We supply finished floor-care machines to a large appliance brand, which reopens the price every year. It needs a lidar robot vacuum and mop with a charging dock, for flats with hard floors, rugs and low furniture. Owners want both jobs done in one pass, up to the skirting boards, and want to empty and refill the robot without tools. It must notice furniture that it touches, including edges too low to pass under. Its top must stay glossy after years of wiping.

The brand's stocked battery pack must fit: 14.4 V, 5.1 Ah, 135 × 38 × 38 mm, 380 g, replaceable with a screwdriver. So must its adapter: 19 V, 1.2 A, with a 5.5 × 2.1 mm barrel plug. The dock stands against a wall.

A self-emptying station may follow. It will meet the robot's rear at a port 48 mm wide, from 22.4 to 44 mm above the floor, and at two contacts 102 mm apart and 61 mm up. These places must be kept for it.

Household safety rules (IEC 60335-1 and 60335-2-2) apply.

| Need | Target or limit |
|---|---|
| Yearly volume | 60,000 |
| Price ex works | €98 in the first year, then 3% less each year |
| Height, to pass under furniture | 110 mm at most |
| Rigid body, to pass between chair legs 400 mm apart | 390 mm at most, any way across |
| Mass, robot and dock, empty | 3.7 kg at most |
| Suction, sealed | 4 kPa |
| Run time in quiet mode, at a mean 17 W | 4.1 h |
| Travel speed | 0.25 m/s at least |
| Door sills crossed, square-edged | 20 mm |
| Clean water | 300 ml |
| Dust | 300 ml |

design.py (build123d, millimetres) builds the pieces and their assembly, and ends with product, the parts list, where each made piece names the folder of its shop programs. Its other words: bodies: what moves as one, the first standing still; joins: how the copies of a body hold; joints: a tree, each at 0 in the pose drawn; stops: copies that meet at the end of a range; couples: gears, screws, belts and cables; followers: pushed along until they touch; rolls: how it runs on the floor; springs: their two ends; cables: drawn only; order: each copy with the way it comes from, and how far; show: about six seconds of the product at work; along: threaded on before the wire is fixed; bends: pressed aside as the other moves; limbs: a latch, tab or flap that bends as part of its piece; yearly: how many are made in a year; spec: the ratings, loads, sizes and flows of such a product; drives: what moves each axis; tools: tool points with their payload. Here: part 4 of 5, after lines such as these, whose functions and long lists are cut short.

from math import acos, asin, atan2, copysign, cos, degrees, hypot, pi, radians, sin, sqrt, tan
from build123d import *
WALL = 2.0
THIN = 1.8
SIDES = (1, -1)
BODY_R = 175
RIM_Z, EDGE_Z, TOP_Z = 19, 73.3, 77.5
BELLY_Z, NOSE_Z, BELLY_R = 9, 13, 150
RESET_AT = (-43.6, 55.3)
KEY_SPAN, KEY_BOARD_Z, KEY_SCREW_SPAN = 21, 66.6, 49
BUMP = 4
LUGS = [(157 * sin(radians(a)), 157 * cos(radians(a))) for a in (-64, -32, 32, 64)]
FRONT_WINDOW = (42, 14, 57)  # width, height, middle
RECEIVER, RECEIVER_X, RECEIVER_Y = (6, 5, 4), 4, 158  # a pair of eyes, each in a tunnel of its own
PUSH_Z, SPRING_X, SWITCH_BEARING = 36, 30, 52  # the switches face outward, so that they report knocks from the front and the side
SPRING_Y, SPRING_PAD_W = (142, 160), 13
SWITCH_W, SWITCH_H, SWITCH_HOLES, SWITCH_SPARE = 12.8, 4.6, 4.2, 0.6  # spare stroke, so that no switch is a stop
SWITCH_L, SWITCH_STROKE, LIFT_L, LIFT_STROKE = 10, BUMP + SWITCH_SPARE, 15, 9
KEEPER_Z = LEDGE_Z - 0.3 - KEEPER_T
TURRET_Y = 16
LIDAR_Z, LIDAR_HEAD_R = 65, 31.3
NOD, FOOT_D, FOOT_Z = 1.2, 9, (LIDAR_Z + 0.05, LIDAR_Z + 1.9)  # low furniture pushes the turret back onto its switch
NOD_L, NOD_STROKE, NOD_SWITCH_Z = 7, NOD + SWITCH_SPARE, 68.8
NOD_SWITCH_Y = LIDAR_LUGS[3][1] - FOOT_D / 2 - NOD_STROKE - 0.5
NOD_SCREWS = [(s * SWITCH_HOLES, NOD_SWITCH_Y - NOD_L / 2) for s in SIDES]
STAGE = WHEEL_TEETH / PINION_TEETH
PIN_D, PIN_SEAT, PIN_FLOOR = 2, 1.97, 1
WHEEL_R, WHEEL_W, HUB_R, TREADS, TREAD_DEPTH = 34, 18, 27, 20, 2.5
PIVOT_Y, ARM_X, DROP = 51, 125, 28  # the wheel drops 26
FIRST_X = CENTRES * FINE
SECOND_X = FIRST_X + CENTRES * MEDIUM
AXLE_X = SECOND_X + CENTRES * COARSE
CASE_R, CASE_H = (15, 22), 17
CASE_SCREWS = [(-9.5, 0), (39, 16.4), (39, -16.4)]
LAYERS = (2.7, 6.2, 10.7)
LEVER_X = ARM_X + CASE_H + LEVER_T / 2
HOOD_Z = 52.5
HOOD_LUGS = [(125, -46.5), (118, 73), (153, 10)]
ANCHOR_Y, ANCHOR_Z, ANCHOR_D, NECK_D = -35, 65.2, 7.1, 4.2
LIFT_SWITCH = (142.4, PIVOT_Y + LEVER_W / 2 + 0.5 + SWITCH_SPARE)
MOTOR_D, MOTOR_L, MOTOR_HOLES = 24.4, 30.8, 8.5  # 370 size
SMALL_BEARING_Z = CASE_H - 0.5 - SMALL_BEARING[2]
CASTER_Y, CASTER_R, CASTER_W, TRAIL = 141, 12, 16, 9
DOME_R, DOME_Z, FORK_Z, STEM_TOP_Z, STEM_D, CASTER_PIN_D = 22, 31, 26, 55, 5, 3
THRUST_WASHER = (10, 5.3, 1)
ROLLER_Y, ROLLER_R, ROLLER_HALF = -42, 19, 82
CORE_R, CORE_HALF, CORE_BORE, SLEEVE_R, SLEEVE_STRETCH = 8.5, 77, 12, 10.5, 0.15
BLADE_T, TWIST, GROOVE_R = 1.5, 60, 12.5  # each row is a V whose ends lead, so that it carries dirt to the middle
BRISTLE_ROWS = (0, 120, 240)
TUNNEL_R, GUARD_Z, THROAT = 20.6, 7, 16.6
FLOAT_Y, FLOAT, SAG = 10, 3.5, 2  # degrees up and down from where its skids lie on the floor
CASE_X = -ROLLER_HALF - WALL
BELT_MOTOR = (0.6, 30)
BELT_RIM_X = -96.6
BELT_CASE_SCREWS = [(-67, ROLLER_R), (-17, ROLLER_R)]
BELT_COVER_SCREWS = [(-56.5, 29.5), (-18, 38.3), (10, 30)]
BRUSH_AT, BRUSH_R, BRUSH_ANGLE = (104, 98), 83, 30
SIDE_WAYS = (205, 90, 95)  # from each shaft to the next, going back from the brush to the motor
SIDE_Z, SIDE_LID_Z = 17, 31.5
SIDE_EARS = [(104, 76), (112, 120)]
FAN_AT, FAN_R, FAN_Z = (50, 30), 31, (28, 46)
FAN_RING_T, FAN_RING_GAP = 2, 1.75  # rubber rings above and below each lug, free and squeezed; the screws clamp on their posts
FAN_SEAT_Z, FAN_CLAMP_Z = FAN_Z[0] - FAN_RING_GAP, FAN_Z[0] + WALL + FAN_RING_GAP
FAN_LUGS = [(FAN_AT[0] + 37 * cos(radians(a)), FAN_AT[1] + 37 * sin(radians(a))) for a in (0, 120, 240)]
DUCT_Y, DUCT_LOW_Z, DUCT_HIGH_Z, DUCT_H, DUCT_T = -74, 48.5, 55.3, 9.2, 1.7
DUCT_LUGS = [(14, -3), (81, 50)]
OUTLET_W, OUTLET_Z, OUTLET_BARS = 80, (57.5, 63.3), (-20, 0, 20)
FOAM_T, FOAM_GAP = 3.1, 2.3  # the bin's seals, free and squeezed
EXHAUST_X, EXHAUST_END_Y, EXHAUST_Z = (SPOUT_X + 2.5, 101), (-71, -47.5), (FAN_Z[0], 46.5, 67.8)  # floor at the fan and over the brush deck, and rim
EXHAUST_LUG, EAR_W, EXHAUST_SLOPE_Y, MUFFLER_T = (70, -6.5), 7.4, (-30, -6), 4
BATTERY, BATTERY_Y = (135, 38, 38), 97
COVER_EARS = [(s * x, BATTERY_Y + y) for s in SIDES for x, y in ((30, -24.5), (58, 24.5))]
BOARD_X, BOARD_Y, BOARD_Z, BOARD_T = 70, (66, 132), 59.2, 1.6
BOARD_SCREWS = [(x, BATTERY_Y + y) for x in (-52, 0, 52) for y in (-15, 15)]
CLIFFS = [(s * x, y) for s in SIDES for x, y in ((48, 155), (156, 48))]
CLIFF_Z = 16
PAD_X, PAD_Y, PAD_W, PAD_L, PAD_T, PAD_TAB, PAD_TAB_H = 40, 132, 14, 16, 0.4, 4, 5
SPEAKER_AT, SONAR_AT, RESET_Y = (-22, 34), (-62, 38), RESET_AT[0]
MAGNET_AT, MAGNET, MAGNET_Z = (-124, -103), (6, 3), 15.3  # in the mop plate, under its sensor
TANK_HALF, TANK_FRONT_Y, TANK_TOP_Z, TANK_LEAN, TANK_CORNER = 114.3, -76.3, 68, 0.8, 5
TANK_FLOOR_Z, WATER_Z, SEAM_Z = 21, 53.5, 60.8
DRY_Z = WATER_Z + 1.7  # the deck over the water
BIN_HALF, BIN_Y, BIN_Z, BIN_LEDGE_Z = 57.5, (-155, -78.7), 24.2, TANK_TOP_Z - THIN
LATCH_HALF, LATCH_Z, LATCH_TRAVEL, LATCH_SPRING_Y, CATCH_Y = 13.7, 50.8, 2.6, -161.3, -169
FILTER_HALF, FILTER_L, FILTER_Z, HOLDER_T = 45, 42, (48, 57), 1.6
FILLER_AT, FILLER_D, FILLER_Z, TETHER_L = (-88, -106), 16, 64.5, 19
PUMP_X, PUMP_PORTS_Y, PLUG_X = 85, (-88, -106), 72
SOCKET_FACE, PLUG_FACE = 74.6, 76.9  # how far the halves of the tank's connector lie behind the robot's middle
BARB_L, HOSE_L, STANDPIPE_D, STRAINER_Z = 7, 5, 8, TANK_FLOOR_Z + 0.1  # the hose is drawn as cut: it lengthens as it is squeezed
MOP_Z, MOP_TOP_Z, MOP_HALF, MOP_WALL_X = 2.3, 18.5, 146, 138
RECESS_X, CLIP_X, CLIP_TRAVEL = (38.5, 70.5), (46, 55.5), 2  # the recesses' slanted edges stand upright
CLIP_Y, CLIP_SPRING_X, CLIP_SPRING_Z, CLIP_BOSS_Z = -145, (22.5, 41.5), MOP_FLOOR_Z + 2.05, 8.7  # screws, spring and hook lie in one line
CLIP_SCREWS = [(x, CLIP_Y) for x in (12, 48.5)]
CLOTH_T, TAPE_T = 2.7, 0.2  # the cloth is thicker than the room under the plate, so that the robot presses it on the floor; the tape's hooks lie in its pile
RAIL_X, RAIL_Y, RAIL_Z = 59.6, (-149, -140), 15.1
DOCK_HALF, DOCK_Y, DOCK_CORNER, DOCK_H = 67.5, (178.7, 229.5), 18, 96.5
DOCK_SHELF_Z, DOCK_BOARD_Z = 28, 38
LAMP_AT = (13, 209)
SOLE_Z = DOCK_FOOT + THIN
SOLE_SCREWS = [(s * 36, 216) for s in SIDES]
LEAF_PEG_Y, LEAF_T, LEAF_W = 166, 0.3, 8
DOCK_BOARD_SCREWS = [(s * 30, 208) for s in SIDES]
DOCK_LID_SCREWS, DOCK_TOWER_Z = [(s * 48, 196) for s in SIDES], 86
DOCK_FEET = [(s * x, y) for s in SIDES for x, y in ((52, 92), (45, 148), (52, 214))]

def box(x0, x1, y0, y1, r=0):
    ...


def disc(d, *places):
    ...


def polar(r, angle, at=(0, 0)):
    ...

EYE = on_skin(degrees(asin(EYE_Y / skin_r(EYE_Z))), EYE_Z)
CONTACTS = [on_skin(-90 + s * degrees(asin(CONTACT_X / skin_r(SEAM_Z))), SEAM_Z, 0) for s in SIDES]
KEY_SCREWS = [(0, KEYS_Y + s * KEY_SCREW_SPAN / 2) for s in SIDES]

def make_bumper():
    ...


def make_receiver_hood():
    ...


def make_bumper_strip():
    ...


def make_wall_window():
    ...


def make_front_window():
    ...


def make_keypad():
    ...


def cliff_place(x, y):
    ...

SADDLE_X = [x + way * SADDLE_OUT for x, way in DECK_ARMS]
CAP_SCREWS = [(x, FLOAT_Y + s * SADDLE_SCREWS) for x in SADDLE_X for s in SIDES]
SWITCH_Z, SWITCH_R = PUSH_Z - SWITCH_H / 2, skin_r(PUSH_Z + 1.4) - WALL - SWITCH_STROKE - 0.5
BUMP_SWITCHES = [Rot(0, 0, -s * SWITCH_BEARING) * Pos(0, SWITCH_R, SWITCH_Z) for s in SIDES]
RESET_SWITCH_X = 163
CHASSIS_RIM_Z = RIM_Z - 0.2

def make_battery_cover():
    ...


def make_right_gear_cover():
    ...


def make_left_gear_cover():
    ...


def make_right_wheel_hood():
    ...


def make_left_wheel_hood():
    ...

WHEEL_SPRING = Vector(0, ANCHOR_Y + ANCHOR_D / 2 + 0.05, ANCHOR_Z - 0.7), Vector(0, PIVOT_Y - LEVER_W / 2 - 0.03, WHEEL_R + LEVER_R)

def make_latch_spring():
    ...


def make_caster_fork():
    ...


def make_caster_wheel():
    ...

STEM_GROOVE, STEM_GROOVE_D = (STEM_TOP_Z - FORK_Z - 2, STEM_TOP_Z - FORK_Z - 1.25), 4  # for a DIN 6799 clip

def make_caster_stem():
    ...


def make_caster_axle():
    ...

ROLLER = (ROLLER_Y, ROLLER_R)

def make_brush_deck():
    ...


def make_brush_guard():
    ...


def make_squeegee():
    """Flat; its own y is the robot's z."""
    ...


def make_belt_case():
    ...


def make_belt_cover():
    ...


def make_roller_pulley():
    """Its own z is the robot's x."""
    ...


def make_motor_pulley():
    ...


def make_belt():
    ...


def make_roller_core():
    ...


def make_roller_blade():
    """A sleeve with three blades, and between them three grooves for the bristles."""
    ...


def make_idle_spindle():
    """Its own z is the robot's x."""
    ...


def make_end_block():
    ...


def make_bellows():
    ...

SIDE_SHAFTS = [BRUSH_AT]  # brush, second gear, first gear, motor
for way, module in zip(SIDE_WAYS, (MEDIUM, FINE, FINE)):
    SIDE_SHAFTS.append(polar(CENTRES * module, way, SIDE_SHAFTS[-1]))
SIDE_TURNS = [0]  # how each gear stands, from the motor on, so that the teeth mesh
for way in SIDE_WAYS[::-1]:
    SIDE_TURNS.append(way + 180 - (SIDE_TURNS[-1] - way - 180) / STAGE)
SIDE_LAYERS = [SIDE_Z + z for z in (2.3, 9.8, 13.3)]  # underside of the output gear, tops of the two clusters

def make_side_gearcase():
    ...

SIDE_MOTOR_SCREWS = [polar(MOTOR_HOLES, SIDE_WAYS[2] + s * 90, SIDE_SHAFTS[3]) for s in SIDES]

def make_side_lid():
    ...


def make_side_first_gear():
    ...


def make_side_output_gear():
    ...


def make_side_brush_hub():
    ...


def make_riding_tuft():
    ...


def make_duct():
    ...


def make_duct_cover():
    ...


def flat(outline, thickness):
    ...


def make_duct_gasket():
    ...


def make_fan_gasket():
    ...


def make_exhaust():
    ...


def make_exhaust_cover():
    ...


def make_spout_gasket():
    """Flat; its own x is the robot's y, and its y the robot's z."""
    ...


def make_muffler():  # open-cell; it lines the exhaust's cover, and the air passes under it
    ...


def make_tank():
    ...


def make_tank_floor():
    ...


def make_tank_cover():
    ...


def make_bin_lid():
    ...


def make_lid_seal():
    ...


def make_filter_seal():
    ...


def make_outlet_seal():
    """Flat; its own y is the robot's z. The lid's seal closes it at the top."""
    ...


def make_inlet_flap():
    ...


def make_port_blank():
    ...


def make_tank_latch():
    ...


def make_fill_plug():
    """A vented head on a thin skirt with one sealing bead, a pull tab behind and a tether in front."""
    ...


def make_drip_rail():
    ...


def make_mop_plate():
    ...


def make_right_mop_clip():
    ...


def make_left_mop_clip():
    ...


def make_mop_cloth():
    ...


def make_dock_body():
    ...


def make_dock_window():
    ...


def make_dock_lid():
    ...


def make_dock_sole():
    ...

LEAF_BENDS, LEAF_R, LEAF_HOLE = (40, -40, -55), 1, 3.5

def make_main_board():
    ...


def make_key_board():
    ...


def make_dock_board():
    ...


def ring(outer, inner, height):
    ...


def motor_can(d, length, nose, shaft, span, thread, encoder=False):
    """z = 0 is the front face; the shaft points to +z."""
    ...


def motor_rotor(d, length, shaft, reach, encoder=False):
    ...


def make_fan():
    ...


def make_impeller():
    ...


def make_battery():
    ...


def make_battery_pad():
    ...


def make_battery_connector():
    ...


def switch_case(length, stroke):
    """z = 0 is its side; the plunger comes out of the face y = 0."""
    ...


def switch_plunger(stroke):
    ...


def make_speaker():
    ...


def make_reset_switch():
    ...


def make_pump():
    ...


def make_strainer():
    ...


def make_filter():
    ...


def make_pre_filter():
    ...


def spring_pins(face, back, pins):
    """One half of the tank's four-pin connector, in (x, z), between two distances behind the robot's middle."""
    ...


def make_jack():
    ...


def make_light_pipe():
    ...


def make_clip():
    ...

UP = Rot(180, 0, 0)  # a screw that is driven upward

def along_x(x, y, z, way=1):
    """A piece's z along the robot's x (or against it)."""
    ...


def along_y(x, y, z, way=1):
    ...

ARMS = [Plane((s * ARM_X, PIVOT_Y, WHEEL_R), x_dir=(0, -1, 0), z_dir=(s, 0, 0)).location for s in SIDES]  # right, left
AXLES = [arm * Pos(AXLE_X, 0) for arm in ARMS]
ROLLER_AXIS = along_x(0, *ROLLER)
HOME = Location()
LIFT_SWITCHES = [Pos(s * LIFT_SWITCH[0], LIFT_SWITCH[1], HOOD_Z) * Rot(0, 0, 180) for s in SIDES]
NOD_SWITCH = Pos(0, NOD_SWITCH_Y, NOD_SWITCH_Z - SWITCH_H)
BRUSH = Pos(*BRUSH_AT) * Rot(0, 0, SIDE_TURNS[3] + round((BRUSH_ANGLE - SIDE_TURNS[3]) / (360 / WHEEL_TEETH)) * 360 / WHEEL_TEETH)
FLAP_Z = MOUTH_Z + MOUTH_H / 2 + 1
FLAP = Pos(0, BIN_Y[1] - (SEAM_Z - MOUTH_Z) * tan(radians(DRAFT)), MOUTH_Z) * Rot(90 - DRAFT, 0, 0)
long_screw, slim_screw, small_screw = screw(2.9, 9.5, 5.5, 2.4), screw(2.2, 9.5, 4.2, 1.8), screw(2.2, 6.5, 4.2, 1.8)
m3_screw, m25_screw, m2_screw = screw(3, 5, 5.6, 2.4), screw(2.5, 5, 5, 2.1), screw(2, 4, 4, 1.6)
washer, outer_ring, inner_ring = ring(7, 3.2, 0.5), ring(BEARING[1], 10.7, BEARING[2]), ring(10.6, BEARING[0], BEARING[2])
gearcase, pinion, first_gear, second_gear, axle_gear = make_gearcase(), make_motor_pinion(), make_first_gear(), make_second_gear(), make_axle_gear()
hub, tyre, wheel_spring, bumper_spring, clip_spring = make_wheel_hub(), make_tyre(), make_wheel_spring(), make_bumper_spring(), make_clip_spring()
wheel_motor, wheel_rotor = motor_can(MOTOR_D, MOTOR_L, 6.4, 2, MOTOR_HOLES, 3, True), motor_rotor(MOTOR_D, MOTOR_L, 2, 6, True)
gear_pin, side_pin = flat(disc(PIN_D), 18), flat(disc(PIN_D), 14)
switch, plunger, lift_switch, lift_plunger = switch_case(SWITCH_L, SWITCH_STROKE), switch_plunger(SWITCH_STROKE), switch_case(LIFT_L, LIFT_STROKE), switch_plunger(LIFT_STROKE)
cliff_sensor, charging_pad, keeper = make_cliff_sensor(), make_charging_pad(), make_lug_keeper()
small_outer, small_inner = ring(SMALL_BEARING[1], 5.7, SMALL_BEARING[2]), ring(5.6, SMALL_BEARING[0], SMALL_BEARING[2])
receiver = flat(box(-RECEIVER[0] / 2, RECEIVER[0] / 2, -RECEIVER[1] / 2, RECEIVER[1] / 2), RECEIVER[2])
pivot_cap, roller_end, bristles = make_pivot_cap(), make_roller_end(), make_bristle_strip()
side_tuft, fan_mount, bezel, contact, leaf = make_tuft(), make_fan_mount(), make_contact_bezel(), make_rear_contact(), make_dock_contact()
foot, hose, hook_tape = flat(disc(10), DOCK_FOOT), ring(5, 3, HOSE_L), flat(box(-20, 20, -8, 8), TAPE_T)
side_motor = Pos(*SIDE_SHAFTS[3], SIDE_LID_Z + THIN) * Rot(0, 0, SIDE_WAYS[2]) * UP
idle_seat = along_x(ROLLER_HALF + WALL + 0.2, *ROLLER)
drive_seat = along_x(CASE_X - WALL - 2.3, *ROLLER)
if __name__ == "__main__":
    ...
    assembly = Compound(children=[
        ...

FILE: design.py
        NOD_SWITCH * switch_case(NOD_L, NOD_STROKE),  # Turret switch-1
        NOD_SWITCH * switch_plunger(NOD_STROKE),  # Turret switch plunger-1
        *[Pos(*p, NOD_SWITCH_Z - SWITCH_H) * UP * slim_screw for p in NOD_SCREWS],  # Turret switch screw
        HOME * make_keypad(),  # Keypad-1
        Pos(0, 0, KEY_BOARD_Z) * make_key_board(),  # Key board-1
        *[Pos(*p, KEY_BOARD_Z) * UP * small_screw for p in KEY_SCREWS],  # Key board screw
        HOME * make_bumper(),  # Bumper-1
        HOME * make_bumper_strip(),  # Bumper strip-1
        EYE.location * make_wall_window(),  # Wall window-1
        EYE.location * Pos(0, 0, -8.4) * flat(box(-5, 5, -12, 12, 1), 4),  # Wall sensor-1
        HOME * make_front_window(),  # Front window-1
        HOME * make_receiver_hood(),  # Receiver hood-1
        *[along_y(s * RECEIVER_X, RECEIVER_Y, FRONT_WINDOW[2]) * receiver for s in SIDES],  # Dock receiver
        *[Pos(*p, KEEPER_Z) * keeper for p in LUGS],  # Lug keeper
        *[Pos(*p, KEEPER_Z) * UP * small_screw for p in LUGS],  # Lug screw
        *[along_y(s * SPRING_X, SPRING_Y[0], PUSH_Z) * bumper_spring for s in SIDES],  # Bumper spring
        *[place * switch for place in BUMP_SWITCHES],  # Bumper switch
        *[place * plunger for place in BUMP_SWITCHES],  # Bumper switch plunger
        *[place * lift_switch for place in LIFT_SWITCHES],  # Lift switch
        *[place * Pos(0, SWITCH_SPARE - LIFT_STROKE) * lift_plunger for place in LIFT_SWITCHES],  # Lift switch plunger
        *[place * Pos(s * SWITCH_HOLES, -length / 2, SWITCH_H) * slim_screw for places, length in ((BUMP_SWITCHES, SWITCH_L), (LIFT_SWITCHES, LIFT_L)) for place in places for s in SIDES],  # Switch screw
        *[cliff_place(*c) * Pos(0, 0, CLIFF_Z + 1.5) * cliff_sensor for c in CLIFFS],  # Cliff sensor
        Pos(*SONAR_AT, BELLY_Z + WALL) * flat(disc(16), 12),  # Carpet sensor-1
        Pos(*MAGNET_AT, CHASSIS_RIM_Z + WALL) * flat(box(-4, 4, -6, 6, 0.5), 3),  # Mop sensor-1
        Pos(*SPEAKER_AT, BELLY_Z + WALL + 0.1) * make_speaker(),  # Speaker-1
        along_x(RESET_SWITCH_X - 5.36, *RESET_AT) * make_reset_switch(),  # Reset switch-1
        *[Pos(s * PAD_X, PAD_Y, NOSE_Z - PAD_T) * charging_pad for s in SIDES],  # Charging pad
        along_x(-BATTERY[0] / 2, BATTERY_Y, NOSE_Z + THIN) * make_battery(),  # Battery-1
        Pos(0, BATTERY_Y, NOSE_Z + THIN + BATTERY[2]) * make_battery_pad(),  # Battery pad-1
        HOME * make_battery_connector(),  # Battery connector-1
        HOME * make_battery_cover(),  # Battery cover-1
        *[Pos(*p, 16) * UP * small_screw for p in COVER_EARS],  # Battery cover screw
        Pos(0, 0, BOARD_Z) * make_main_board(),  # Main board-1
        *[Pos(*p, BOARD_Z + BOARD_T) * small_screw for p in BOARD_SCREWS],  # Board screw
        *[arm * gearcase for arm in ARMS],  # Gearcase
        ARMS[0] * make_right_gear_cover(),  # Right gear cover-1
        ARMS[1] * make_left_gear_cover(),  # Left gear cover-1
        *[arm * Pos(*p, CASE_H + WALL) * small_screw for arm in ARMS for p in CASE_SCREWS],  # Gear cover screw
        *[arm * wheel_motor for arm in ARMS],  # Wheel motor
        *[arm * wheel_rotor for arm in ARMS],  # Wheel motor rotor
        *[arm * Pos(0, s * MOTOR_HOLES, WALL) * m3_screw for arm in ARMS for s in SIDES],  # Wheel motor screw
        *[place * pinion for place in [arm * Pos(0, 0, LAYERS[0] - 0.2) for arm in ARMS] + [Pos(*SIDE_SHAFTS[3], SIDE_LAYERS[2] + 0.2) * Rot(0, 0, SIDE_TURNS[0]) * UP]],  # Motor pinion
        *[place * first_gear for place in [arm * Pos(FIRST_X, 0, LAYERS[0]) for arm in ARMS] + [Pos(*SIDE_SHAFTS[1], SIDE_LAYERS[1]) * Rot(0, 0, SIDE_TURNS[2]) * UP]],  # First gear
        *[arm * Pos(SECOND_X, 0, LAYERS[1]) * second_gear for arm in ARMS],  # Second gear
        *[arm * Pos(x, 0, PIN_FLOOR) * gear_pin for arm in ARMS for x in (FIRST_X, SECOND_X)],  # Gear pin
        *[axle * axle_gear for axle in AXLES],  # Axle gear
        *[place * outer_ring for place in [axle * Pos(0, 0, 0.5) for axle in AXLES] + [drive_seat, idle_seat]],  # Bearing outer ring
        *[place * inner_ring for place in [axle * Pos(0, 0, 0.5) for axle in AXLES] + [drive_seat, idle_seat]],  # Bearing inner ring
        *[axle * Pos(0, 0, SMALL_BEARING_Z) * small_outer for axle in AXLES],  # Small bearing outer ring
        *[axle * Pos(0, 0, SMALL_BEARING_Z) * small_inner for axle in AXLES],  # Small bearing inner ring
        *[axle * hub for axle in AXLES],  # Wheel hub
        *[axle * tyre for axle in AXLES],  # Tyre
        *[axle * Pos(0, 0, -11) * UP * long_screw for axle in AXLES],  # Hub screw
        HOME * make_right_wheel_hood(),  # Right wheel hood-1
        HOME * make_left_wheel_hood(),  # Left wheel hood-1
        *[Pos(s * x, y, WHEEL_R + WALL) * long_screw for s in SIDES for x, y in HOOD_LUGS],  # Hood screw
        *[Pos(s * LEVER_X, 0) * Plane(WHEEL_SPRING[0], z_dir=WHEEL_SPRING[1] - WHEEL_SPRING[0]).location * wheel_spring for s in SIDES],  # Wheel spring
        *[Pos(s * LEVER_X, ANCHOR_Y, ANCHOR_Z) * washer for s in SIDES],  # Anchor washer
        *[Pos(s * LEVER_X, ANCHOR_Y, ANCHOR_Z + 0.5) * small_screw for s in SIDES],  # Anchor screw
        Pos(0, CASTER_Y) * make_caster_fork(),  # Caster fork-1

        Pos(0, CASTER_Y, FORK_Z) * make_caster_stem(),  # Caster stem-1
        Pos(0, CASTER_Y, DOME_Z - THRUST_WASHER[2]) * ring(*THRUST_WASHER),  # Thrust washer-1
        Pos(0, CASTER_Y, FORK_Z + STEM_GROOVE[0] + 0.03) * make_clip(),  # Stem clip-1
        along_x(0, CASTER_Y - TRAIL, CASTER_R) * make_caster_wheel(),  # Caster wheel-1
        along_x(-CASTER_W / 2 - 2.9, CASTER_Y - TRAIL, CASTER_R) * make_caster_axle(),  # Caster axle-1
        HOME * make_brush_deck(),  # Brush deck-1
        *[Pos(x, FLOAT_Y, ROLLER_R + 2.2) * pivot_cap for x in SADDLE_X],  # Pivot cap
        *[Pos(*p, ROLLER_R + 2.2 + THIN) * small_screw for p in CAP_SCREWS],  # Pivot cap screw
        HOME * make_belt_case(),  # Belt case-1
        *[along_x(CASE_X - WALL, *p, -1) * small_screw for p in BELT_CASE_SCREWS],  # Belt case screw
        HOME * make_belt_cover(),  # Belt cover-1
        *[along_x(BELT_RIM_X - THIN, *p, -1) * small_screw for p in BELT_COVER_SCREWS],  # Belt cover screw
        along_x(CASE_X, *BELT_MOTOR, -1) * motor_can(27.7, 38, 10, 2.3, 8, 2.5),  # Roller motor-1
        along_x(CASE_X, *BELT_MOTOR, -1) * motor_rotor(27.7, 38, 2.3, 11.5),  # Roller motor rotor-1
        *[along_x(CASE_X - WALL, BELT_MOTOR[0], BELT_MOTOR[1] + s * 8, -1) * m25_screw for s in SIDES],  # Roller motor screw
        along_x(0, *BELT_MOTOR) * make_motor_pulley(),  # Motor pulley-1
        ROLLER_AXIS * make_roller_pulley(),  # Roller pulley-1
        HOME * make_belt(),  # Belt-1
        ROLLER_AXIS * make_roller_core(),  # Roller core-1
        *[along_x(s * CORE_HALF, *ROLLER, s) * roller_end for s in SIDES],  # Roller end
        ROLLER_AXIS * make_roller_blade(),  # Roller blade-1
        *[ROLLER_AXIS * Rot(0, 0, a) * bristles for a in BRISTLE_ROWS],  # Bristle strip
        ROLLER_AXIS * make_idle_spindle(),  # Idle spindle-1
        ROLLER_AXIS * make_end_block(),  # End block-1
        HOME * make_brush_guard(),  # Brush guard-1
        along_y(0, ROLLER_Y - THROAT, 0, -1) * make_squeegee(),  # Squeegee-1
        HOME * make_bellows(),  # Bellows-1
        HOME * make_side_gearcase(),  # Side gearcase-1
        HOME * make_side_lid(),  # Side lid-1
        *[Pos(*p, SIDE_LID_Z + THIN) * long_screw for p in SIDE_EARS],  # Side lid screw
        side_motor * motor_can(MOTOR_D, 18.5, 6.4, 2, MOTOR_HOLES, 2),  # Side motor-1
        side_motor * Rot(0, 0, SIDE_WAYS[2]) * motor_rotor(MOTOR_D, 18.5, 2, 6),  # Side motor rotor-1
        *[Pos(*p, SIDE_LID_Z) * UP * m2_screw for p in SIDE_MOTOR_SCREWS],  # Side motor screw
        Pos(*SIDE_SHAFTS[2], SIDE_LAYERS[2]) * Rot(0, 0, SIDE_TURNS[1]) * UP * make_side_first_gear(),  # Side first gear-1
        *[Pos(*p, SIDE_Z + PIN_FLOOR) * side_pin for p in SIDE_SHAFTS[1:3]],  # Side gear pin
        BRUSH * make_side_output_gear(),  # Side output gear-1
        BRUSH * make_side_brush_hub(),  # Side brush hub-1
        Pos(*BRUSH_AT, 6.8) * UP * small_screw,  # Side brush screw-1
        *[BRUSH * Rot(0, 0, a) * side_tuft for a in (0, 240)],  # Tuft
        BRUSH * Rot(0, 0, 120) * make_riding_tuft(),  # Riding tuft-1
        Pos(*FAN_AT) * make_fan(),  # Fan-1
        Pos(*FAN_AT) * make_impeller(),  # Impeller-1
        *[Pos(*p, z) * fan_mount for z in (FAN_Z[0] - FAN_RING_T, FAN_Z[0] + WALL) for p in FAN_LUGS],  # Fan mount
        *[Pos(*p, FAN_CLAMP_Z) * washer for p in FAN_LUGS],  # Fan washer
        *[Pos(*p, FAN_CLAMP_Z + 0.5) * slim_screw for p in FAN_LUGS],  # Fan screw
        Pos(*FAN_AT, FAN_Z[1]) * make_fan_gasket(),  # Fan gasket-1
        along_x(EXHAUST_X[0] - 3.5, 0, 0) * make_spout_gasket(),  # Spout gasket-1
        HOME * make_exhaust(),  # Exhaust-1
        HOME * make_exhaust_cover(),  # Exhaust cover-1
        Pos(0, 0, EXHAUST_Z[2] - MUFFLER_T) * make_muffler(),  # Muffler-1
        Pos(*EXHAUST_LUG, EXHAUST_Z[0] + DUCT_T) * long_screw,  # Exhaust screw-1
        HOME * make_duct(),  # Duct-1
        HOME * make_duct_cover(),  # Duct cover-1
        *[Pos(*p, DUCT_LOW_Z + DUCT_T) * long_screw for p in DUCT_LUGS],  # Duct screw
        along_y(0, DUCT_Y, sum(OUTLET_Z) / 2, -1) * make_duct_gasket(),  # Duct gasket-1
        HOME * spring_pins(SOCKET_FACE, 69, 76.2),  # Tank socket-1
        HOME * make_tank(),  # Tank-1
        HOME * make_tank_floor(),  # Tank floor-1
        HOME * make_tank_cover(),  # Tank cover-1
        HOME * make_drip_rail(),  # Drip rail-1
        HOME * make_port_blank(),  # Port blank-1
        HOME * make_tank_latch(),  # Tank latch-1
        Pos(0, LATCH_SPRING_Y, LATCH_Z - LATCH_TRAVEL) * make_latch_spring(),  # Latch spring-1
        *[plane.location * bezel for plane in CONTACTS],  # Contact bezel
        *[plane.location * Pos(0, 0, -0.4) * contact for plane in CONTACTS],  # Rear contact
        HOME * spring_pins(PLUG_FACE, 81, 76.2),  # Tank plug-1
        HOME * make_pump(),  # Pump-1
        *[Pos(PUMP_X, y, DRY_Z - HOSE_L) * hose for y in PUMP_PORTS_Y],  # Hose
        Pos(PUMP_X, PUMP_PORTS_Y[1], STRAINER_Z) * make_strainer(),  # Strainer-1
        Pos(*FILLER_AT) * make_fill_plug(),  # Fill plug-1
        HOME * make_bin_lid(),  # Bin lid-1
        Pos(0, 0, OUTLET_Z[1] + 0.1) * make_lid_seal(),  # Lid seal-1
        along_y(0, BIN_Y[1] - FOAM_GAP - 0.1 + FOAM_T, 0, -1) * make_outlet_seal(),  # Outlet seal-1
        Pos(0, 0, FILTER_Z[0] + 3) * make_filter_seal(),  # Filter seal-1
        HOME * make_filter(),  # HEPA filter-1
        HOME * make_pre_filter(),  # Pre-filter-1
        FLAP * make_inlet_flap(),  # Inlet flap-1
        HOME * make_mop_plate(),  # Mop plate-1
        HOME * make_right_mop_clip(),  # Right mop clip-1
        HOME * make_left_mop_clip(),  # Left mop clip-1
        *[along_x(s * CLIP_SPRING_X[0], CLIP_Y, CLIP_SPRING_Z, s) * clip_spring for s in SIDES],  # Clip spring
        *[Pos(s * x, y, CLIP_BOSS_Z) * washer for s in SIDES for x, y in CLIP_SCREWS],  # Clip washer
        *[Pos(s * x, y, CLIP_BOSS_Z + 0.5) * small_screw for s in SIDES for x, y in CLIP_SCREWS],  # Clip screw
        Pos(*MAGNET_AT, MAGNET_Z) * flat(disc(MAGNET[0]), MAGNET[1]),  # Mop magnet-1
        *[Pos(x, y, MOP_Z - TAPE_T) * hook_tape for x, y in ((-95, -108), (0, -148), (95, -108))],  # Hook tape
        Pos(0, TANK_FRONT_Y - 7.5, MOP_Z - TAPE_T) * flat(box(-125, 125, -5, 5), TAPE_T),  # Edge hook tape-1
        Pos(0, 0, (MOP_Z - CLOTH_T) / 2) * make_mop_cloth(),  # Mop cloth-1
        HOME * make_dock_body(),  # Dock body-1
        HOME * make_dock_window(),  # Dock window-1
        HOME * make_dock_lid(),  # Dock lid-1
        *[Pos(*p, DOCK_TOWER_Z - WALL) * UP * long_screw for p in DOCK_LID_SCREWS],  # Dock lid screw
        Pos(*LAMP_AT, DOCK_H) * make_light_pipe(),  # Light pipe-1
        HOME * make_dock_sole(),  # Dock sole-1
        *[Pos(*p, SOLE_Z + 1) * UP * long_screw for p in SOLE_SCREWS],  # Sole screw
        *[Pos(s * PAD_X, LEAF_PEG_Y + LEAF_HOLE, SOLE_Z) * Rot(0, 0, -90) * leaf for s in SIDES],  # Dock contact
        HOME * make_jack(),  # Jack-1
        Pos(0, 0, DOCK_BOARD_Z) * make_dock_board(),  # Dock board-1
        *[Pos(*p, DOCK_BOARD_Z + BOARD_T) * small_screw for p in DOCK_BOARD_SCREWS],  # Dock board screw
        *[Pos(*p) * foot for p in DOCK_FEET],  # Dock foot
    ])


# ---- The product
def copies(name, *numbers):
    return [f"{name}-{n}" for n in numbers]


def made(material, finish, *names, **words):
    return {name: {"folder": name.lower().replace(" ", "_"), "material": material, "finish": finish, **words} for name in names}


def standard(kind, *names):
    return {name: {"bought": kind} for name in names}


def bought(kind, finish, material, grams, **words):
    return {"bought": kind, "finish": finish, "material": material, "grams": grams, **words}


def tapped(d, pitch, span):
    return [{"male": False, "d": d, "pitch": pitch, "from": [0, s * span, 0], "to": [0, s * span, -3.5]} for s in SIDES]


BLACK, GLOSS, SMOKED, NATURAL = "#1c1c1e plastic", "#08080a glossy plastic", "#38383c smoked clear plastic", "#e8e6dc plastic"
WHEEL_MOTOR = "370 brushed motor 14.4 V 5100 rpm 4 W with D shaft and Hall encoder"
ROLLER_MOTOR = "385 brushed motor 14.4 V 4550 rpm 12 W with D shaft"
SIDE_MOTOR = "310 brushed motor 14.4 V 7900 rpm 1.5 W with D shaft"
FAN = "brushless fan motor with impeller, scroll and driver, 14.4 V 40 W 32000 rpm 4.5 kPa"
LIDAR = "360 degree triangulation lidar 5 V 1.5 W with belt motor"
BUMPER_SWITCH, WHEEL_SWITCH, TURRET_SWITCH = (f"sprung detector switch 5 V 0.1 A, stroke {stroke:.1f}" for stroke in (SWITCH_STROKE, LIFT_STROKE, NOD_STROKE))
SPRING_PINS = "4-way spring-pin connector 2.54 with ears"

pieces = {
    **made("ABS", BLACK, "Chassis", "Top shell", "Bumper", "Service cover", "Turret cage", "Turret cap", "Battery cover", "Mop plate"),
    **made("ABS", BLACK, "Gearcase", "Wheel hub", "Right wheel hood", "Left wheel hood"),
    **made("ABS", BLACK, "Brush deck", "Belt case", "Brush guard", "Roller core", "Roller end", "End block"),
    **made("ABS", BLACK, "Side brush hub", "Duct", "Duct cover", "Exhaust", "Exhaust cover", "Receiver hood", "Dock body", "Dock lid", "Dock sole"),
    **made("ABS", SMOKED, "Tank", "Tank floor", "Tank cover", "Drip rail", "Bin lid"),
    **made("ABS", "#202022 plastic", "Port blank"),
    **made("ABS", "#4a4a50 plastic", "Contact bezel"),
    **made("PC", GLOSS, "Wall window", "Front window", "Dock window", "Cap inlay"),  # the inlay is cut from film with a hard coat
    **made("acetal (POM)", NATURAL, "Motor pinion", "Second gear", "Side first gear", "Side output gear", "Motor pulley", "Roller pulley", "Idle spindle"),
    **made("acetal (POM)", BLACK, "Right gear cover", "Left gear cover", "Pivot cap", "Lug keeper", "Right mop clip", "Left mop clip"),
    **made("acetal (POM)", "#424246 plastic", "Tank latch"),
    **made("PA6", NATURAL, "First gear", "Axle gear"),
    **made("PA6", BLACK, "Caster fork", "Caster wheel", "Belt cover", "Side gearcase", "Side lid"),
    **made("rubber NR", "#262626 rubber", "Tyre", "Bumper strip", "Fan mount", "Squeegee", "Inlet flap"),
    **made("rubber NR", "#c8501e rubber", "Roller blade"),
    **made("silicone", "#141416 rubber", "Keypad", "Bellows", "Fill plug"),
    **made("foam", "#303030 foam", "Fan gasket", "Spout gasket", "Duct gasket", "Muffler", "Lid seal", "Filter seal", "Outlet seal", "Battery pad"),
    **made("fabric", "#606468 fabric", "Mop cloth"),
    **made("stainless steel 304", "stainless steel", "Wheel spring", "Bumper spring", "Latch spring", "Clip spring"),
    **made("cold-heading steel C10C", "zinc steel", "Caster stem", "Caster axle"),
    **made("brass C260", "nickel", "Charging pad", "Rear contact"),
    **made("phosphor bronze", "nickel", "Dock contact", flexible=True),
    **made("FR4", "green", "Main board", "Key board", "Dock board"),
    **standard("TAPPING 2.9x9.5", "Shell screw", "Hub screw", "Hood screw", "Side lid screw", "Duct screw", "Exhaust screw", "Sole screw", "Dock lid screw"),
    **standard("TAPPING 2.2x6.5", "Key board screw", "Lug screw", "Battery cover screw", "Board screw", "Gear cover screw", "Anchor screw"),
    **standard("TAPPING 2.2x6.5", "Pivot cap screw", "Belt case screw", "Belt cover screw", "Side brush screw", "Dock board screw", "Clip screw"),
    **standard("TAPPING 2.2x9.5", "Lidar screw", "Switch screw", "Turret switch screw", "Fan screw"),
    **standard("ISO7045 M3x5", "Wheel motor screw"),  # the motors' screws are bought with a locking patch
    **standard("ISO7045 M2.5x5", "Roller motor screw"),
    **standard("ISO7045 M2x4", "Side motor screw"),
    **standard("ISO7089 M3", "Clip washer", "Anchor washer", "Fan washer"),
    **standard("ISO7089 M5", "Thrust washer"),
    **standard("ISO2338 2x18", "Gear pin"),
    **standard("ISO2338 2x14", "Side gear pin"),
    **standard("DIN6799 4", "Stem clip"),
    **standard("BEARING 688", "Bearing outer ring", "Bearing inner ring"),
    **standard("BEARING 684", "Small bearing outer ring", "Small bearing inner ring"),
    **standard("MAGNET 6x3", "Mop magnet"),
    "Dock foot": bought("self-adhesive rubber foot 10 x 1", "black rubber", "rubber", 0.1),
    "Glass panel": bought("toughened glass 285 x 3, black on the back", "#060607 glossy paint", "glass", 432),
    "Glass tape": bought("double-sided acrylic foam tape 10 x 0.6", BLACK, "foam", 3),
    "Lidar": bought(LIDAR, BLACK, "ABS", 105),
    "Lidar head": bought(LIDAR, "#55555c plastic", "ABS", 65),
    "Wheel motor": bought(WHEEL_MOTOR, "zinc steel", "steel", 40, threads=tapped(3, 0.5, MOTOR_HOLES)),
    "Wheel motor rotor": bought(WHEEL_MOTOR, "steel", "steel", 20),
    "Roller motor": bought(ROLLER_MOTOR, "zinc steel", "steel", 52, threads=tapped(2.5, 0.45, 8)),
    "Roller motor rotor": bought(ROLLER_MOTOR, "steel", "steel", 28),
    "Side motor": bought(SIDE_MOTOR, "zinc steel", "steel", 16, threads=tapped(2, 0.4, MOTOR_HOLES)),
    "Side motor rotor": bought(SIDE_MOTOR, "steel", "steel", 8),
    "Fan": bought(FAN, BLACK, "PBT-GF30", 95),
    "Impeller": bought(FAN, NATURAL, "PBT-GF30", 30),
    "Bumper switch": bought(BUMPER_SWITCH, BLACK, "PBT-GF30", 1),
    "Bumper switch plunger": bought(BUMPER_SWITCH, "red plastic", "acetal (POM)", 0.1),
    "Lift switch": bought(WHEEL_SWITCH, BLACK, "PBT-GF30", 1.3),
    "Lift switch plunger": bought(WHEEL_SWITCH, "red plastic", "acetal (POM)", 0.1),
    "Turret switch": bought(TURRET_SWITCH, BLACK, "PBT-GF30", 0.8),
    "Turret switch plunger": bought(TURRET_SWITCH, "red plastic", "acetal (POM)", 0.1),
    "Battery connector": bought("3-way panel connector 3.96 with keyed plug, 10 A", NATURAL, "PA6", 1.5),
    "Battery": bought("lithium-ion battery pack 4S2P 18650 14.4 V 5.1 Ah with protection and thermistor", "blue plastic", "PVC", 380),
    "Belt": bought("toothed belt 142.5-1.5GT-6", "black rubber", "rubber", 1),
    "Bristle strip": bought("nylon bristle strip 156 long", BLACK, "PA6", 2, flexible=True),
    "Tuft": bought("nylon bristle tuft in a rubber sleeve", "black rubber", "rubber", 0.8),
    "Riding tuft": bought("nylon bristle tuft in a rubber sleeve", "black rubber", "rubber", 0.8),
    "Cliff sensor": bought("infrared cliff sensor module 3.3 V", GLOSS, "PC", 2),
    "Wall sensor": bought("infrared wall distance sensor module 3.3 V", BLACK, "PC", 2),
    "Dock receiver": bought("infrared receiver module 3.3 V", BLACK, "PC", 1),
    "Carpet sensor": bought("ultrasonic carpet sensor module 3.3 V", "aluminium", "aluminium", 4),
    "Mop sensor": bought("Hall switch module 3.3 V", BLACK, "PC", 0.5),
    "Speaker": bought("speaker 28 mm 8 ohm 1 W", BLACK, "ABS", 7),
    "Reset switch": bought("tactile switch 6 x 6", BLACK, "PBT-GF30", 0.3),
    "Tank socket": bought(SPRING_PINS + ", pin side", BLACK, "PBT-GF30", 1),
    "Tank plug": bought(SPRING_PINS + ", pad side", BLACK, "PBT-GF30", 1),
    "Pump": bought("miniature diaphragm water pump 5 V 1 W", "#2c3430 plastic", "PP", 14),
    "Hose": bought("silicone hose 5 x 3", "clear", "silicone", 0.1),
    "Strainer": bought("intake strainer for 3 mm hose", NATURAL, "PP", 0.2),
    "HEPA filter": bought("pleated HEPA 12 filter 90 x 42 x 9 in a frame", "#48484c plastic", "PP", 10),
    "Pre-filter": bought("mesh pre-filter 94 x 46 in a frame with two tabs", "#38383a plastic", "PP", 3),
    "Hook tape": bought("self-adhesive hook tape 40 x 16", BLACK, "PA6", 0.3),
    "Edge hook tape": bought("self-adhesive hook tape 250 x 10", BLACK, "PA6", 1.2),
    "Jack": bought("DC socket 5.5 x 2.1 with slide-in flange, 19 V 2 A", BLACK, "PBT-GF30", 3),
    "Light pipe": bought("light pipe 2 x 55", "white", "PC", 0.2),
}

OUTING = 260
X, Y, Z = [1, 0, 0], [0, 1, 0], [0, 0, 1]
DOWN = [0, 0, -1]
TANK = ["Tank-1", "Tank floor-1", "Tank cover-1", "Drip rail-1", "Port blank-1", "Latch spring-1", *copies("Contact bezel", 1, 2), *copies("Rear contact", 1, 2), "Tank plug-1", "Pump-1",
        *copies("Hose", 1, 2), "Strainer-1", "Fill plug-1", "Bin lid-1", "Lid seal-1", "Outlet seal-1", "Filter seal-1", "HEPA filter-1", "Pre-filter-1"]
HOOK_TAPES = [*copies("Hook tape", 1, 2, 3), "Edge hook tape-1"]
bodies = {
    "chassis": ["Chassis-1"],
    "bumper": ["Bumper-1", "Bumper strip-1", "Wall window-1", "Wall sensor-1", "Front window-1", "Receiver hood-1", *copies("Dock receiver", 1, 2),
               *copies("Lug keeper", 1, 2, 3, 4), *copies("Lug screw", 1, 2, 3, 4)],
    "turret": ["Turret cage-1", "Turret cap-1", "Cap inlay-1"],
    "turret switch": ["Turret switch plunger-1"],
    "lidar head": ["Lidar head-1"],
    "impeller": ["Impeller-1"],
    "caster fork": ["Caster fork-1", "Caster stem-1", "Stem clip-1", "Caster axle-1"],
    "caster wheel": ["Caster wheel-1"],
    "brush deck": ["Brush deck-1", "Belt case-1", *copies("Belt case screw", 1, 2), "Belt cover-1", *copies("Belt cover screw", 1, 2, 3), "Roller motor-1", *copies("Roller motor screw", 1, 2),
                   "Belt-1", *copies("Bearing outer ring", 3, 4), "End block-1", "Brush guard-1", "Squeegee-1", "Bellows-1"],
    "roller": ["Roller pulley-1", "Roller core-1", *copies("Roller end", 1, 2), "Roller blade-1", *copies("Bristle strip", 1, 2, 3), "Idle spindle-1", *copies("Bearing inner ring", 3, 4)],
    "roller rotor": ["Roller motor rotor-1", "Motor pulley-1"],
    "side brush": ["Side output gear-1", "Side brush hub-1", "Side brush screw-1", *copies("Tuft", 1, 2), "Riding tuft-1"],
    "side second gear": ["First gear-3"],
    "side first gear": ["Side first gear-1"],
    "side rotor": ["Side motor rotor-1", "Motor pinion-3"],
    "tank": TANK,
    "mop": ["Mop plate-1", *copies("Clip spring", 1, 2), *copies("Clip washer", 1, 2, 3, 4), *copies("Clip screw", 1, 2, 3, 4), "Mop magnet-1", *HOOK_TAPES, "Mop cloth-1"],
    "latch": ["Tank latch-1"],
    "inlet flap": ["Inlet flap-1"],
    "dock": ["Dock body-1", "Dock window-1", "Dock lid-1", "Light pipe-1", "Dock sole-1", *copies("Sole screw", 1, 2), *copies("Dock contact", 1, 2), "Jack-1", "Dock board-1",
             *copies("Dock board screw", 1, 2), *copies("Dock lid screw", 1, 2), *copies("Dock foot", *range(1, 7))],
}


def hinge(name, on, at, axis, **words):
    return {"name": name, "type": "hinge", "on": on, "moves": name, "at": list(at), "axis": axis, **words}


def slide(name, on, at, axis, low, high, **words):
    return {"name": name, "type": "slide", "on": on, "moves": name, "at": list(at), "axis": axis, "range": [low, high], **words}


def mesh(follows, drive, pinion, wheel):
    return {"follows": follows, "drive": drive, "ratio": -STAGE, "between": [pinion, wheel]}


def stop(joint, at, *between):
    return {"joint": joint, "at": at, "between": list(between)}


def spring(copy, *ends):
    return {"copy": copy, "from": list(ends[:2]), "to": list(ends[2:])}


def join(kind, to, *names):
    return [[name, to, kind] for name in names]


def put(way, travel, *names, **words):
    return {"put": list(names), "from": way, "travel": travel, **words}


def first(name):
    return {"put": [name]}


def group(name, *steps):
    return {"group": name, "steps": list(steps)}


joints = [
    slide("bumper", "chassis", (0, BODY_R, PUSH_Z), Y, -BUMP, 0),  # its lugs also let it sway to each side
    slide("turret", "chassis", (0, TURRET_Y, FOOT_Z[0]), Y, -NOD, 0),  # its switch's spring returns it
    slide("turret switch", "chassis", (0, NOD_SWITCH_Y - 2, NOD_SWITCH_Z - SWITCH_H / 2), Y, -NOD_STROKE, 0),
    hinge("lidar head", "chassis", (0, TURRET_Y, LIDAR_Z + 3), Z),
    hinge("impeller", "chassis", (*FAN_AT, FAN_Z[0]), Z),
    hinge("caster fork", "chassis", (0, CASTER_Y, DOME_Z + 4), Z),
    hinge("caster wheel", "caster fork", (0, CASTER_Y - TRAIL, CASTER_R), X),
    hinge("brush deck", "chassis", (0, FLOAT_Y, ROLLER_R), X, range=[-FLOAT, SAG], lifted=True, holds_by="load"),
    hinge("roller", "brush deck", (0, *ROLLER), X),
    hinge("roller rotor", "brush deck", (CASE_X, *BELT_MOTOR), X),
    *[hinge(name, "chassis", (*at, SIDE_Z + 7), Z) for name, at in zip(("side brush", "side second gear", "side first gear", "side rotor"), SIDE_SHAFTS)],
    slide("tank", "chassis", (0, -120, RIM_Z), Y, -110, 0, comes_out=True, after={"latch": -LATCH_TRAVEL}, holds_by=["Tank latch-1", "Top shell-1"]),
    slide("mop", "tank", (0, CLIP_Y, RAIL_Z), Z, -20, 0, comes_out=True, lifted=True, after={"right mop clip": CLIP_TRAVEL, "left mop clip": CLIP_TRAVEL}, holds_by=["Right mop clip-1", "Tank floor-1"]),
    slide("latch", "tank", (0, CATCH_Y, SEAM_Z), Z, -LATCH_TRAVEL, 0),
    hinge("inlet flap", "tank", (0, BIN_Y[1] - 0.5, FLAP_Z), X, range=[-50, 0], flexes="Inlet flap-1", holds_by="load"),
    slide("dock", "chassis", (0, PAD_Y, NOSE_Z), Y, 0, OUTING, loose=True),
]
couples = [
    {"follows": "roller rotor", "drive": "roller", "between": ["Motor pulley-1", "Roller pulley-1"], "belt": "Belt-1"},
    mesh("side second gear", "side brush", "First gear-3", "Side output gear-1"),
    mesh("side first gear", "side second gear", "Side first gear-1", "First gear-3"),
    mesh("side rotor", "side first gear", "Motor pinion-3", "Side first gear-1"),
]
stops = [
    stop("bumper", 0, "Bumper-1", "Top shell-1"), stop("bumper", -BUMP, "Bumper-1", "Chassis-1"),
    stop("turret", 0, "Turret cage-1", "Top shell-1"), stop("turret", -NOD, "Turret cage-1", "Top shell-1"),
    stop("brush deck", SAG, "Brush deck-1", "Chassis-1"), stop("brush deck", -FLOAT, "Brush deck-1", "Duct-1"),
    stop("latch", 0, "Tank latch-1", "Tank cover-1"), stop("latch", -LATCH_TRAVEL, "Tank latch-1", "Tank-1"),
]
springs = [spring("Latch spring-1", "tank", [0, LATCH_SPRING_Y, LATCH_Z - LATCH_TRAVEL], "latch", [0, LATCH_SPRING_Y, TANK_TOP_Z - 2 * THIN])]
drives = [
    {"joint": "roller", "by": ["Roller motor-1", "Roller motor rotor-1"], "rated": 0.06, "peak": 0.2, "speed": 8100},
    {"joint": "side brush", "by": ["Side motor-1", "Side motor rotor-1"], "rated": 0.04, "peak": 0.15, "speed": 840},
    {"joint": "lidar head", "by": ["Lidar-1", "Lidar head-1"], "rated": 0.003, "peak": 0.01, "speed": 1980},
    {"joint": "impeller", "by": ["Fan-1", "Impeller-1"], "rated": 0.009, "peak": 0.02, "speed": 192000},
]
followers, arm_steps = [{"joint": "turret switch", "between": ["Turret switch plunger-1", "Turret cage-1"], "toward": 1}], []
joins = [
    *join("glue", "Glass tape-1", "Top shell-1", "Glass panel-1"),
    *join("glue", "Top shell-1", "Service cover-1"),  # by tape; the service cover is a blank with no socket behind it
    *join("weld", "Turret cap-1", "Turret cage-1"), *join("glue", "Turret cap-1", "Cap inlay-1"),  # plastics are welded ultrasonically
    *join("glue", "Bumper-1", "Bumper strip-1", "Wall window-1", "Front window-1"),
    *join("glue", "Wall window-1", "Wall sensor-1"), *join("glue", "Receiver hood-1", "Front window-1", *copies("Dock receiver", 1, 2)),
    *join("glue", "Chassis-1", *copies("Cliff sensor", 1, 2, 3, 4), "Carpet sensor-1", "Mop sensor-1", "Speaker-1", "Reset switch-1", "Tank socket-1", "Battery connector-1", *copies("Charging pad", 1, 2)),  # a dab of hot melt
    *join("glue", "Battery-1", "Battery pad-1"),
    *join("press", "Caster fork-1", "Caster stem-1", "Caster axle-1"),  # both on knurls
    *join("press", "Belt case-1", "Bearing outer ring-3"), *join("press", "Roller pulley-1", "Bearing inner ring-3"),
    *join("press", "End block-1", "Bearing outer ring-4"), *join("press", "Idle spindle-1", "Bearing inner ring-4"),
    *join("press", "Roller motor rotor-1", "Motor pulley-1"), *join("press", "Side motor rotor-1", "Motor pinion-3"),
    *join("glue", "Roller core-1", *copies("Roller end", 1, 2)), *join("press", "Roller core-1", "Roller blade-1"), *join("glue", "Roller blade-1", *copies("Bristle strip", 1, 2, 3)),
    *join("snap", "Brush deck-1", "Brush guard-1", "Bellows-1"), *join("glue", "Brush guard-1", "Squeegee-1"),
    *join("press", "Side gearcase-1", *copies("Side gear pin", 1, 2)), *join("glue", "Side brush hub-1", *copies("Tuft", 1, 2), "Riding tuft-1"),
    *join("glue", "Fan-1", "Fan gasket-1"), *join("weld", "Duct-1", "Duct cover-1"), *join("glue", "Duct-1", "Duct gasket-1"),
    *join("glue", "Exhaust-1", "Spout gasket-1"), *join("weld", "Exhaust-1", "Exhaust cover-1"), *join("glue", "Exhaust cover-1", "Muffler-1"),
    *join("weld", "Tank-1", "Tank floor-1", "Tank cover-1", "Port blank-1"), *join("weld", "Tank floor-1", "Drip rail-1"),
    *join("glue", "Tank-1", *copies("Contact bezel", 1, 2), "Tank plug-1", "Inlet flap-1"),  # the flap only above its hinge
    *join("press", "Pump-1", *copies("Hose", 1, 2)), *join("press", "Tank-1", *copies("Hose", 1, 2), "Strainer-1", "Fill plug-1"), *join("press", "Tank cover-1", "Fill plug-1"),
    *join("glue", "Bin lid-1", "Lid seal-1", "Outlet seal-1"), *join("press", "Tank cover-1", "Lid seal-1"), *join("press", "HEPA filter-1", "Filter seal-1"), *join("snap", "Bin lid-1", "Pre-filter-1"),
    *join("glue", "Mop plate-1", "Mop magnet-1", *HOOK_TAPES), *join("glue", "Mop cloth-1", *HOOK_TAPES),  # the cloth clings to the hooks and peels off

    *join("glue", "Dock body-1", "Dock window-1", *copies("Dock foot", 1, 4)), *join("glue", "Dock sole-1", *copies("Dock foot", 2, 3, 5, 6)),
    *join("glue", "Dock lid-1", "Light pipe-1"),
]

for n, (s, side) in enumerate(zip(SIDES, ("right", "left")), 1):
    arm, wheel, second, cluster_gear, rotor, clip = (f"{side} {part}" for part in ("arm", "wheel", "second gear", "first gear", "rotor", "mop clip"))
    cover, hood, slider = (f"{side.title()} {part}-1" for part in ("gear cover", "wheel hood", "mop clip"))
    case, motor, shaft, pinion_copy, gear_1, gear_2, gear_3, outer, inner, hub_copy, tyre_copy, hub_screw = (f"{part}-{n}" for part in (
        "Gearcase", "Wheel motor", "Wheel motor rotor", "Motor pinion", "First gear", "Second gear", "Axle gear", "Bearing outer ring", "Bearing inner ring", "Wheel hub", "Tyre", "Hub screw"))
    pins, motor_screws, cover_screws = copies("Gear pin", 2 * n - 1, 2 * n), copies("Wheel motor screw", 2 * n - 1, 2 * n), copies("Gear cover screw", 3 * n - 2, 3 * n - 1, 3 * n)
    small_rings = [f"Small bearing {part} ring-{n}" for part in ("outer", "inner")]
    out, inward, radial = [s, 0, 0], [-s, 0, 0], [*polar(1, 90 - s * SWITCH_BEARING), 0]
    bodies.update({arm: [case, cover, motor, outer, small_rings[1], *pins, *motor_screws, *cover_screws], wheel: [gear_3, inner, small_rings[0], hub_copy, tyre_copy, hub_screw], second: [gear_2], cluster_gear: [gear_1],
                   rotor: [shaft, pinion_copy], clip: [slider], f"{side} bumper switch": [f"Bumper switch plunger-{n}"], f"{side} lift switch": [f"Lift switch plunger-{n}"]})
    joints += [
        hinge(arm, "chassis", (s * ARM_X, PIVOT_Y, WHEEL_R), X, range=[0, DROP], lifted=True),
        *[hinge(name, arm, (s * (ARM_X + 5), PIVOT_Y - back, WHEEL_R), X) for name, back in ((wheel, AXLE_X), (second, SECOND_X), (cluster_gear, FIRST_X), (rotor, 0))],
        slide(clip, "mop", (s * CLIP_SPRING_X[1], CLIP_Y, CLIP_SPRING_Z), inward, 0, CLIP_TRAVEL),
        slide(f"{side} bumper switch", "chassis", (*polar(SWITCH_R - 2, 90 - s * SWITCH_BEARING), PUSH_Z), radial, -SWITCH_STROKE, 0),
        slide(f"{side} lift switch", "chassis", (s * LIFT_SWITCH[0], LIFT_SWITCH[1] + 2, HOOD_Z + SWITCH_H / 2), Y, SWITCH_SPARE - LIFT_STROKE, SWITCH_SPARE),
    ]
    couples += [mesh(second, wheel, gear_2, gear_3), mesh(cluster_gear, second, gear_1, gear_2), mesh(rotor, cluster_gear, pinion_copy, gear_1)]
    followers += [{"joint": f"{side} bumper switch", "between": [f"Bumper switch plunger-{n}", "Bumper-1"], "toward": 1},
                  {"joint": f"{side} lift switch", "between": [f"Lift switch plunger-{n}", cover], "toward": -1}]
    stops += [stop(arm, 0, case, hood), stop(arm, DROP, cover, hood), stop(clip, 0, slider, "Mop plate-1"), stop(clip, CLIP_TRAVEL, slider, "Mop plate-1")]
    springs += [
        spring(f"Wheel spring-{n}", "chassis", [s * LEVER_X, WHEEL_SPRING[0].Y, WHEEL_SPRING[0].Z], arm, [s * LEVER_X, WHEEL_SPRING[1].Y, WHEEL_SPRING[1].Z]),
        spring(f"Bumper spring-{n}", "chassis", [s * SPRING_X, SPRING_Y[0], PUSH_Z], "bumper", [s * SPRING_X, SPRING_Y[1], PUSH_Z]),
        spring(f"Clip spring-{n}", "mop", [s * CLIP_SPRING_X[0], CLIP_Y, CLIP_SPRING_Z], clip, [s * CLIP_SPRING_X[1], CLIP_Y, CLIP_SPRING_Z]),
    ]
    drives += [{"joint": wheel, "by": [motor, shaft], "rated": 0.25, "peak": 0.8, "speed": 540}]
    joins += [*join("press", case, outer, *pins), *join("press", gear_3, inner, small_rings[0]), *join("press", cover, small_rings[1]), *join("press", shaft, pinion_copy),
              *join("press", hub_copy, tyre_copy), *join("glue", f"Contact bezel-{n}", f"Rear contact-{n}")]
    arm_steps += [
        group(wheel, first(hub_copy), put(inward, 25, tyre_copy)),
        group(arm, first(case), put(out, 20, outer, inner), put(out, 22, *pins), put(inward, 35, motor, shaft), put(out, 22, *motor_screws), put(out, 18, pinion_copy),
              put(out, 20, gear_1), put(out, 18, gear_2), put(out, 30, gear_3), put(out, 8, *small_rings), put(out, 12, cover), put(out, 10, *cover_screws), put(inward, 15, "@" + wheel), put(inward, 20, hub_screw)),
        put(Z, 80, "@" + arm), put(Z, 50, hood), put(Z, 40, *copies("Hood screw", 3 * n - 2, 3 * n - 1, 3 * n)),
        put(Z, 20, f"Lift switch-{n}", f"Lift switch plunger-{n}"), put(Z, 15, *copies("Switch screw", 2 * n + 3, 2 * n + 4)),
        put(Z, 15, f"Wheel spring-{n}"), put(Z, 12, f"Anchor washer-{n}"), put(Z, 12, f"Anchor screw-{n}"),
    ]

BACK, LEFT = [0, -1, 0], [-1, 0, 0]
robot_steps = [
    first("Chassis-1"),
    put(DOWN, 12, *copies("Charging pad", 1, 2)),
    put(Z, 60, *copies("Cliff sensor", 1, 2, 3, 4), "Carpet sensor-1", "Mop sensor-1", "Speaker-1"), put(Z, 25, "Reset switch-1", "Tank socket-1", "Battery connector-1"),
    put(Z, 30, *copies("Bumper spring", 1, 2)),
    group("caster", first("Caster fork-1"), put(DOWN, 35, "Caster stem-1"), put(Z, 30, "Thrust washer-1"), put(DOWN, 25, "Caster wheel-1"), put(LEFT, 25, "Caster axle-1")),
    put(DOWN, 50, "@caster"), put(LEFT, 10, "Stem clip-1"),
    *arm_steps,
    group("belt drive", first("Belt case-1"), put(LEFT, 15, "Bearing outer ring-3", "Bearing inner ring-3"), put(X, 20, "Roller motor-1", "Roller motor rotor-1"),
          put(LEFT, 18, *copies("Roller motor screw", 1, 2)), put(LEFT, 14, "Motor pulley-1")),
    group("idle end", first("End block-1"), put(LEFT, 8, "Bearing outer ring-4", "Bearing inner ring-4"), put(LEFT, 10, "Idle spindle-1")),
    group("roller", first("Roller core-1"), put(X, 160, "Roller blade-1"), *[put([0, *polar(1, a - TWIST / 2)], 15, f"Bristle strip-{n}") for n, a in enumerate(BRISTLE_ROWS, 1)],
          put(X, 12, "Roller end-1"), put(LEFT, 12, "Roller end-2"), put(X, 12, "@idle end")),
    group("deck", first("Brush deck-1"), put(DOWN, 40, "@roller"), put(LEFT, 45, "@belt drive"), put(LEFT, 20, *copies("Belt case screw", 1, 2)), put(LEFT, 15, "Belt-1"), put(LEFT, 28, "Roller pulley-1"),
          put(LEFT, 10, "Belt cover-1"), put(LEFT, 10, *copies("Belt cover screw", 1, 2, 3)), put(BACK, 8, "Bellows-1")),
    put(Z, 75, "@deck"), put(Z, 50, *copies("Pivot cap", 1, 2)), put(Z, 50, *copies("Pivot cap screw", 1, 2, 3, 4)),
    group("side motor", first("Side lid-1"), put(Z, 12, "Side motor-1", "Side motor rotor-1"), put(DOWN, 12, *copies("Side motor screw", 1, 2)), put(DOWN, 12, "Motor pinion-3")),
    group("side gearbox", first("Side gearcase-1"), put(Z, 20, *copies("Side gear pin", 1, 2)), put(Z, 30, "Side output gear-1"), put(Z, 20, "First gear-3"), put(Z, 15, "Side first gear-1"), put(Z, 15, "@side motor")),
    put(Z, 65, "@side gearbox"), put(Z, 50, *copies("Side lid screw", 1, 2)),
    *[put(Z, 30, f"Bumper switch-{n}", f"Bumper switch plunger-{n}") for n in (1, 2)], put(Z, 30, *copies("Switch screw", 1, 2, 3, 4)),
    put(Z, 50, *copies("Fan mount", 1, 2, 3)), put(Z, 60, "Fan-1", "Impeller-1"), put(Z, 50, *copies("Fan mount", 4, 5, 6)), put(Z, 50, *copies("Fan washer", 1, 2, 3)),
    put(Z, 50, *copies("Fan screw", 1, 2, 3)), put(Z, 45, "Fan gasket-1"),
    group("exhaust cover", first("Exhaust cover-1"), put(DOWN, 8, "Muffler-1")),
    group("exhaust", first("Exhaust-1"), put(Z, 12, "@exhaust cover"), put(LEFT, 8, "Spout gasket-1")),
    put(Z, 50, "@exhaust"), put(Z, 50, "Exhaust screw-1"),
    group("duct", first("Duct-1"), put(Z, 20, "Duct cover-1"), put(BACK, 10, "Duct gasket-1")),
    put(Z, 30, "@duct"), put(Z, 30, *copies("Duct screw", 1, 2)),
    put(Z, 20, "Main board-1"), put(Z, 20, *copies("Board screw", 1, 2, 3, 4, 5, 6)),
    group("receivers", first("Receiver hood-1"), put(BACK, 8, *copies("Dock receiver", 1, 2))),
    group("top", first("Top shell-1"), put(BACK, 8, "Service cover-1"), put(DOWN, 40, "Turret cage-1"), put(Z, 8, "Turret cap-1"), put(Z, 5, "Cap inlay-1"),
          put(DOWN, 20, "Turret switch-1", "Turret switch plunger-1"), put(DOWN, 15, *copies("Turret switch screw", 1, 2)), put(DOWN, 45, "Lidar-1", "Lidar head-1"), put(DOWN, 20, *copies("Lidar screw", 1, 2, 3, 4)),
          put(DOWN, 20, "Keypad-1"), put(DOWN, 20, "Key board-1"), put(DOWN, 15, *copies("Key board screw", 1, 2)),
          put(Z, 65, "Bumper-1"), put(DOWN, 15, *copies("Lug keeper", 1, 2, 3, 4)), put(DOWN, 15, *copies("Lug screw", 1, 2, 3, 4)), put(Y, 40, "Bumper strip-1"),
          put(list(-EYE.z_dir), 12, "Wall window-1"), put(list(-EYE.z_dir), 12, "Wall sensor-1"), put(BACK, 12, "Front window-1"), put(BACK, 12, "@receivers")),
    put(Z, 65, "@top"), put(DOWN, 60, *copies("Shell screw", *range(1, 9))),
    group("battery", first("Battery-1"), put(Z, 5, "Battery pad-1")), put(DOWN, 45, "@battery"), put(DOWN, 12, "Battery cover-1"), put(DOWN, 16, *copies("Battery cover screw", 1, 2, 3, 4)),
    group("guard", first("Brush guard-1"), put(DOWN, 8, "Squeegee-1")), put(DOWN, 25, "@guard"),
    group("side brush", first("Side brush hub-1"), put(Z, 15, *copies("Tuft", 1, 2), "Riding tuft-1")),
    put(DOWN, 15, "@side brush"), put(DOWN, 12, "Side brush screw-1"),
    put(Z, 25, "Glass tape-1"), put(Z, 25, "Glass panel-1"),
]
order = [
    group("robot", *robot_steps),
    group("filter", first("HEPA filter-1"), put(Z, 10, "Filter seal-1")),
    group("bin lid", first("Bin lid-1"), put(DOWN, 25, "Lid seal-1"), put(Y, 10, "Outlet seal-1"), put(DOWN, 15, "@filter"), put(DOWN, 8, "Pre-filter-1")),
    group("mop", first("Mop plate-1"), put(Z, 18, *copies("Clip spring", 1, 2)), put(Z, 18, "Right mop clip-1", "Left mop clip-1"), put(Z, 15, *copies("Clip washer", 1, 2, 3, 4)),
          put(Z, 18, *copies("Clip screw", 1, 2, 3, 4)), put(Z, 8, "Mop magnet-1"), put(DOWN, 5, *HOOK_TAPES), put(DOWN, 5, "Mop cloth-1")),
    group("pump", first("Pump-1"), put(DOWN, 10, *copies("Hose", 1, 2))),
    group("tank", first("Tank-1"), put(Z, 18, "@pump"), put(DOWN, 10, "Strainer-1"), put(DOWN, 10, "Tank floor-1"), put(DOWN, 10, "Drip rail-1"), put(BACK, 25, "Port blank-1"),
          put(BACK, 20, "Inlet flap-1"), put(Z, 20, "Latch spring-1"), put(Z, 20, "Tank latch-1"), put(Z, 12, *copies("Contact bezel", 1, 2), "Tank plug-1"),
          *[put(list(plane.z_dir), 5, f"Rear contact-{n}") for n, plane in enumerate(CONTACTS, 1)], put(Z, 15, "Tank cover-1"), put(Z, 12, "Fill plug-1"),
          put(Z, 28, "@bin lid")),
    first("@mop"),
    put(Z, 20, "@tank", aside={"Right mop clip-1": [-CLIP_TRAVEL, 0, 0], "Left mop clip-1": [CLIP_TRAVEL, 0, 0]}),
    put(Y, 110, "@robot", aside={"Tank latch-1": [0, 0, -LATCH_TRAVEL]}),
    group("dock", first("Dock body-1"), put(DOWN, 30, "Jack-1"), put(Z, 65, "Dock board-1"), put(Z, 65, *copies("Dock board screw", 1, 2)),
          put(Z, 90, "Dock window-1"), put(Z, 15, "Dock lid-1"), put(DOWN, 95, *copies("Dock lid screw", 1, 2)), put(Z, 60, "Light pipe-1"),
          put(DOWN, 15, *copies("Dock contact", 1, 2)), put(DOWN, 8, "Dock sole-1"), put(DOWN, 15, *copies("Sole screw", 1, 2)), put(DOWN, 5, *copies("Dock foot", *range(1, 7)))),
    put(Y, 120, "@dock"),
]


def lead(d, colour, bodies, places, leaving, arriving):
    """A wire from one body to another, which runs smoothly through its places."""
    ways = [leaving, *[list((Vector(b) - Vector(a)).normalized()) for a, b in zip(places, places[2:])], arriving]
    return {"d": d, "finish": f"{colour} rubber", "through": [[bodies[k == len(places) - 1], list(at), way] for k, (at, way) in enumerate(zip(places, ways))]}
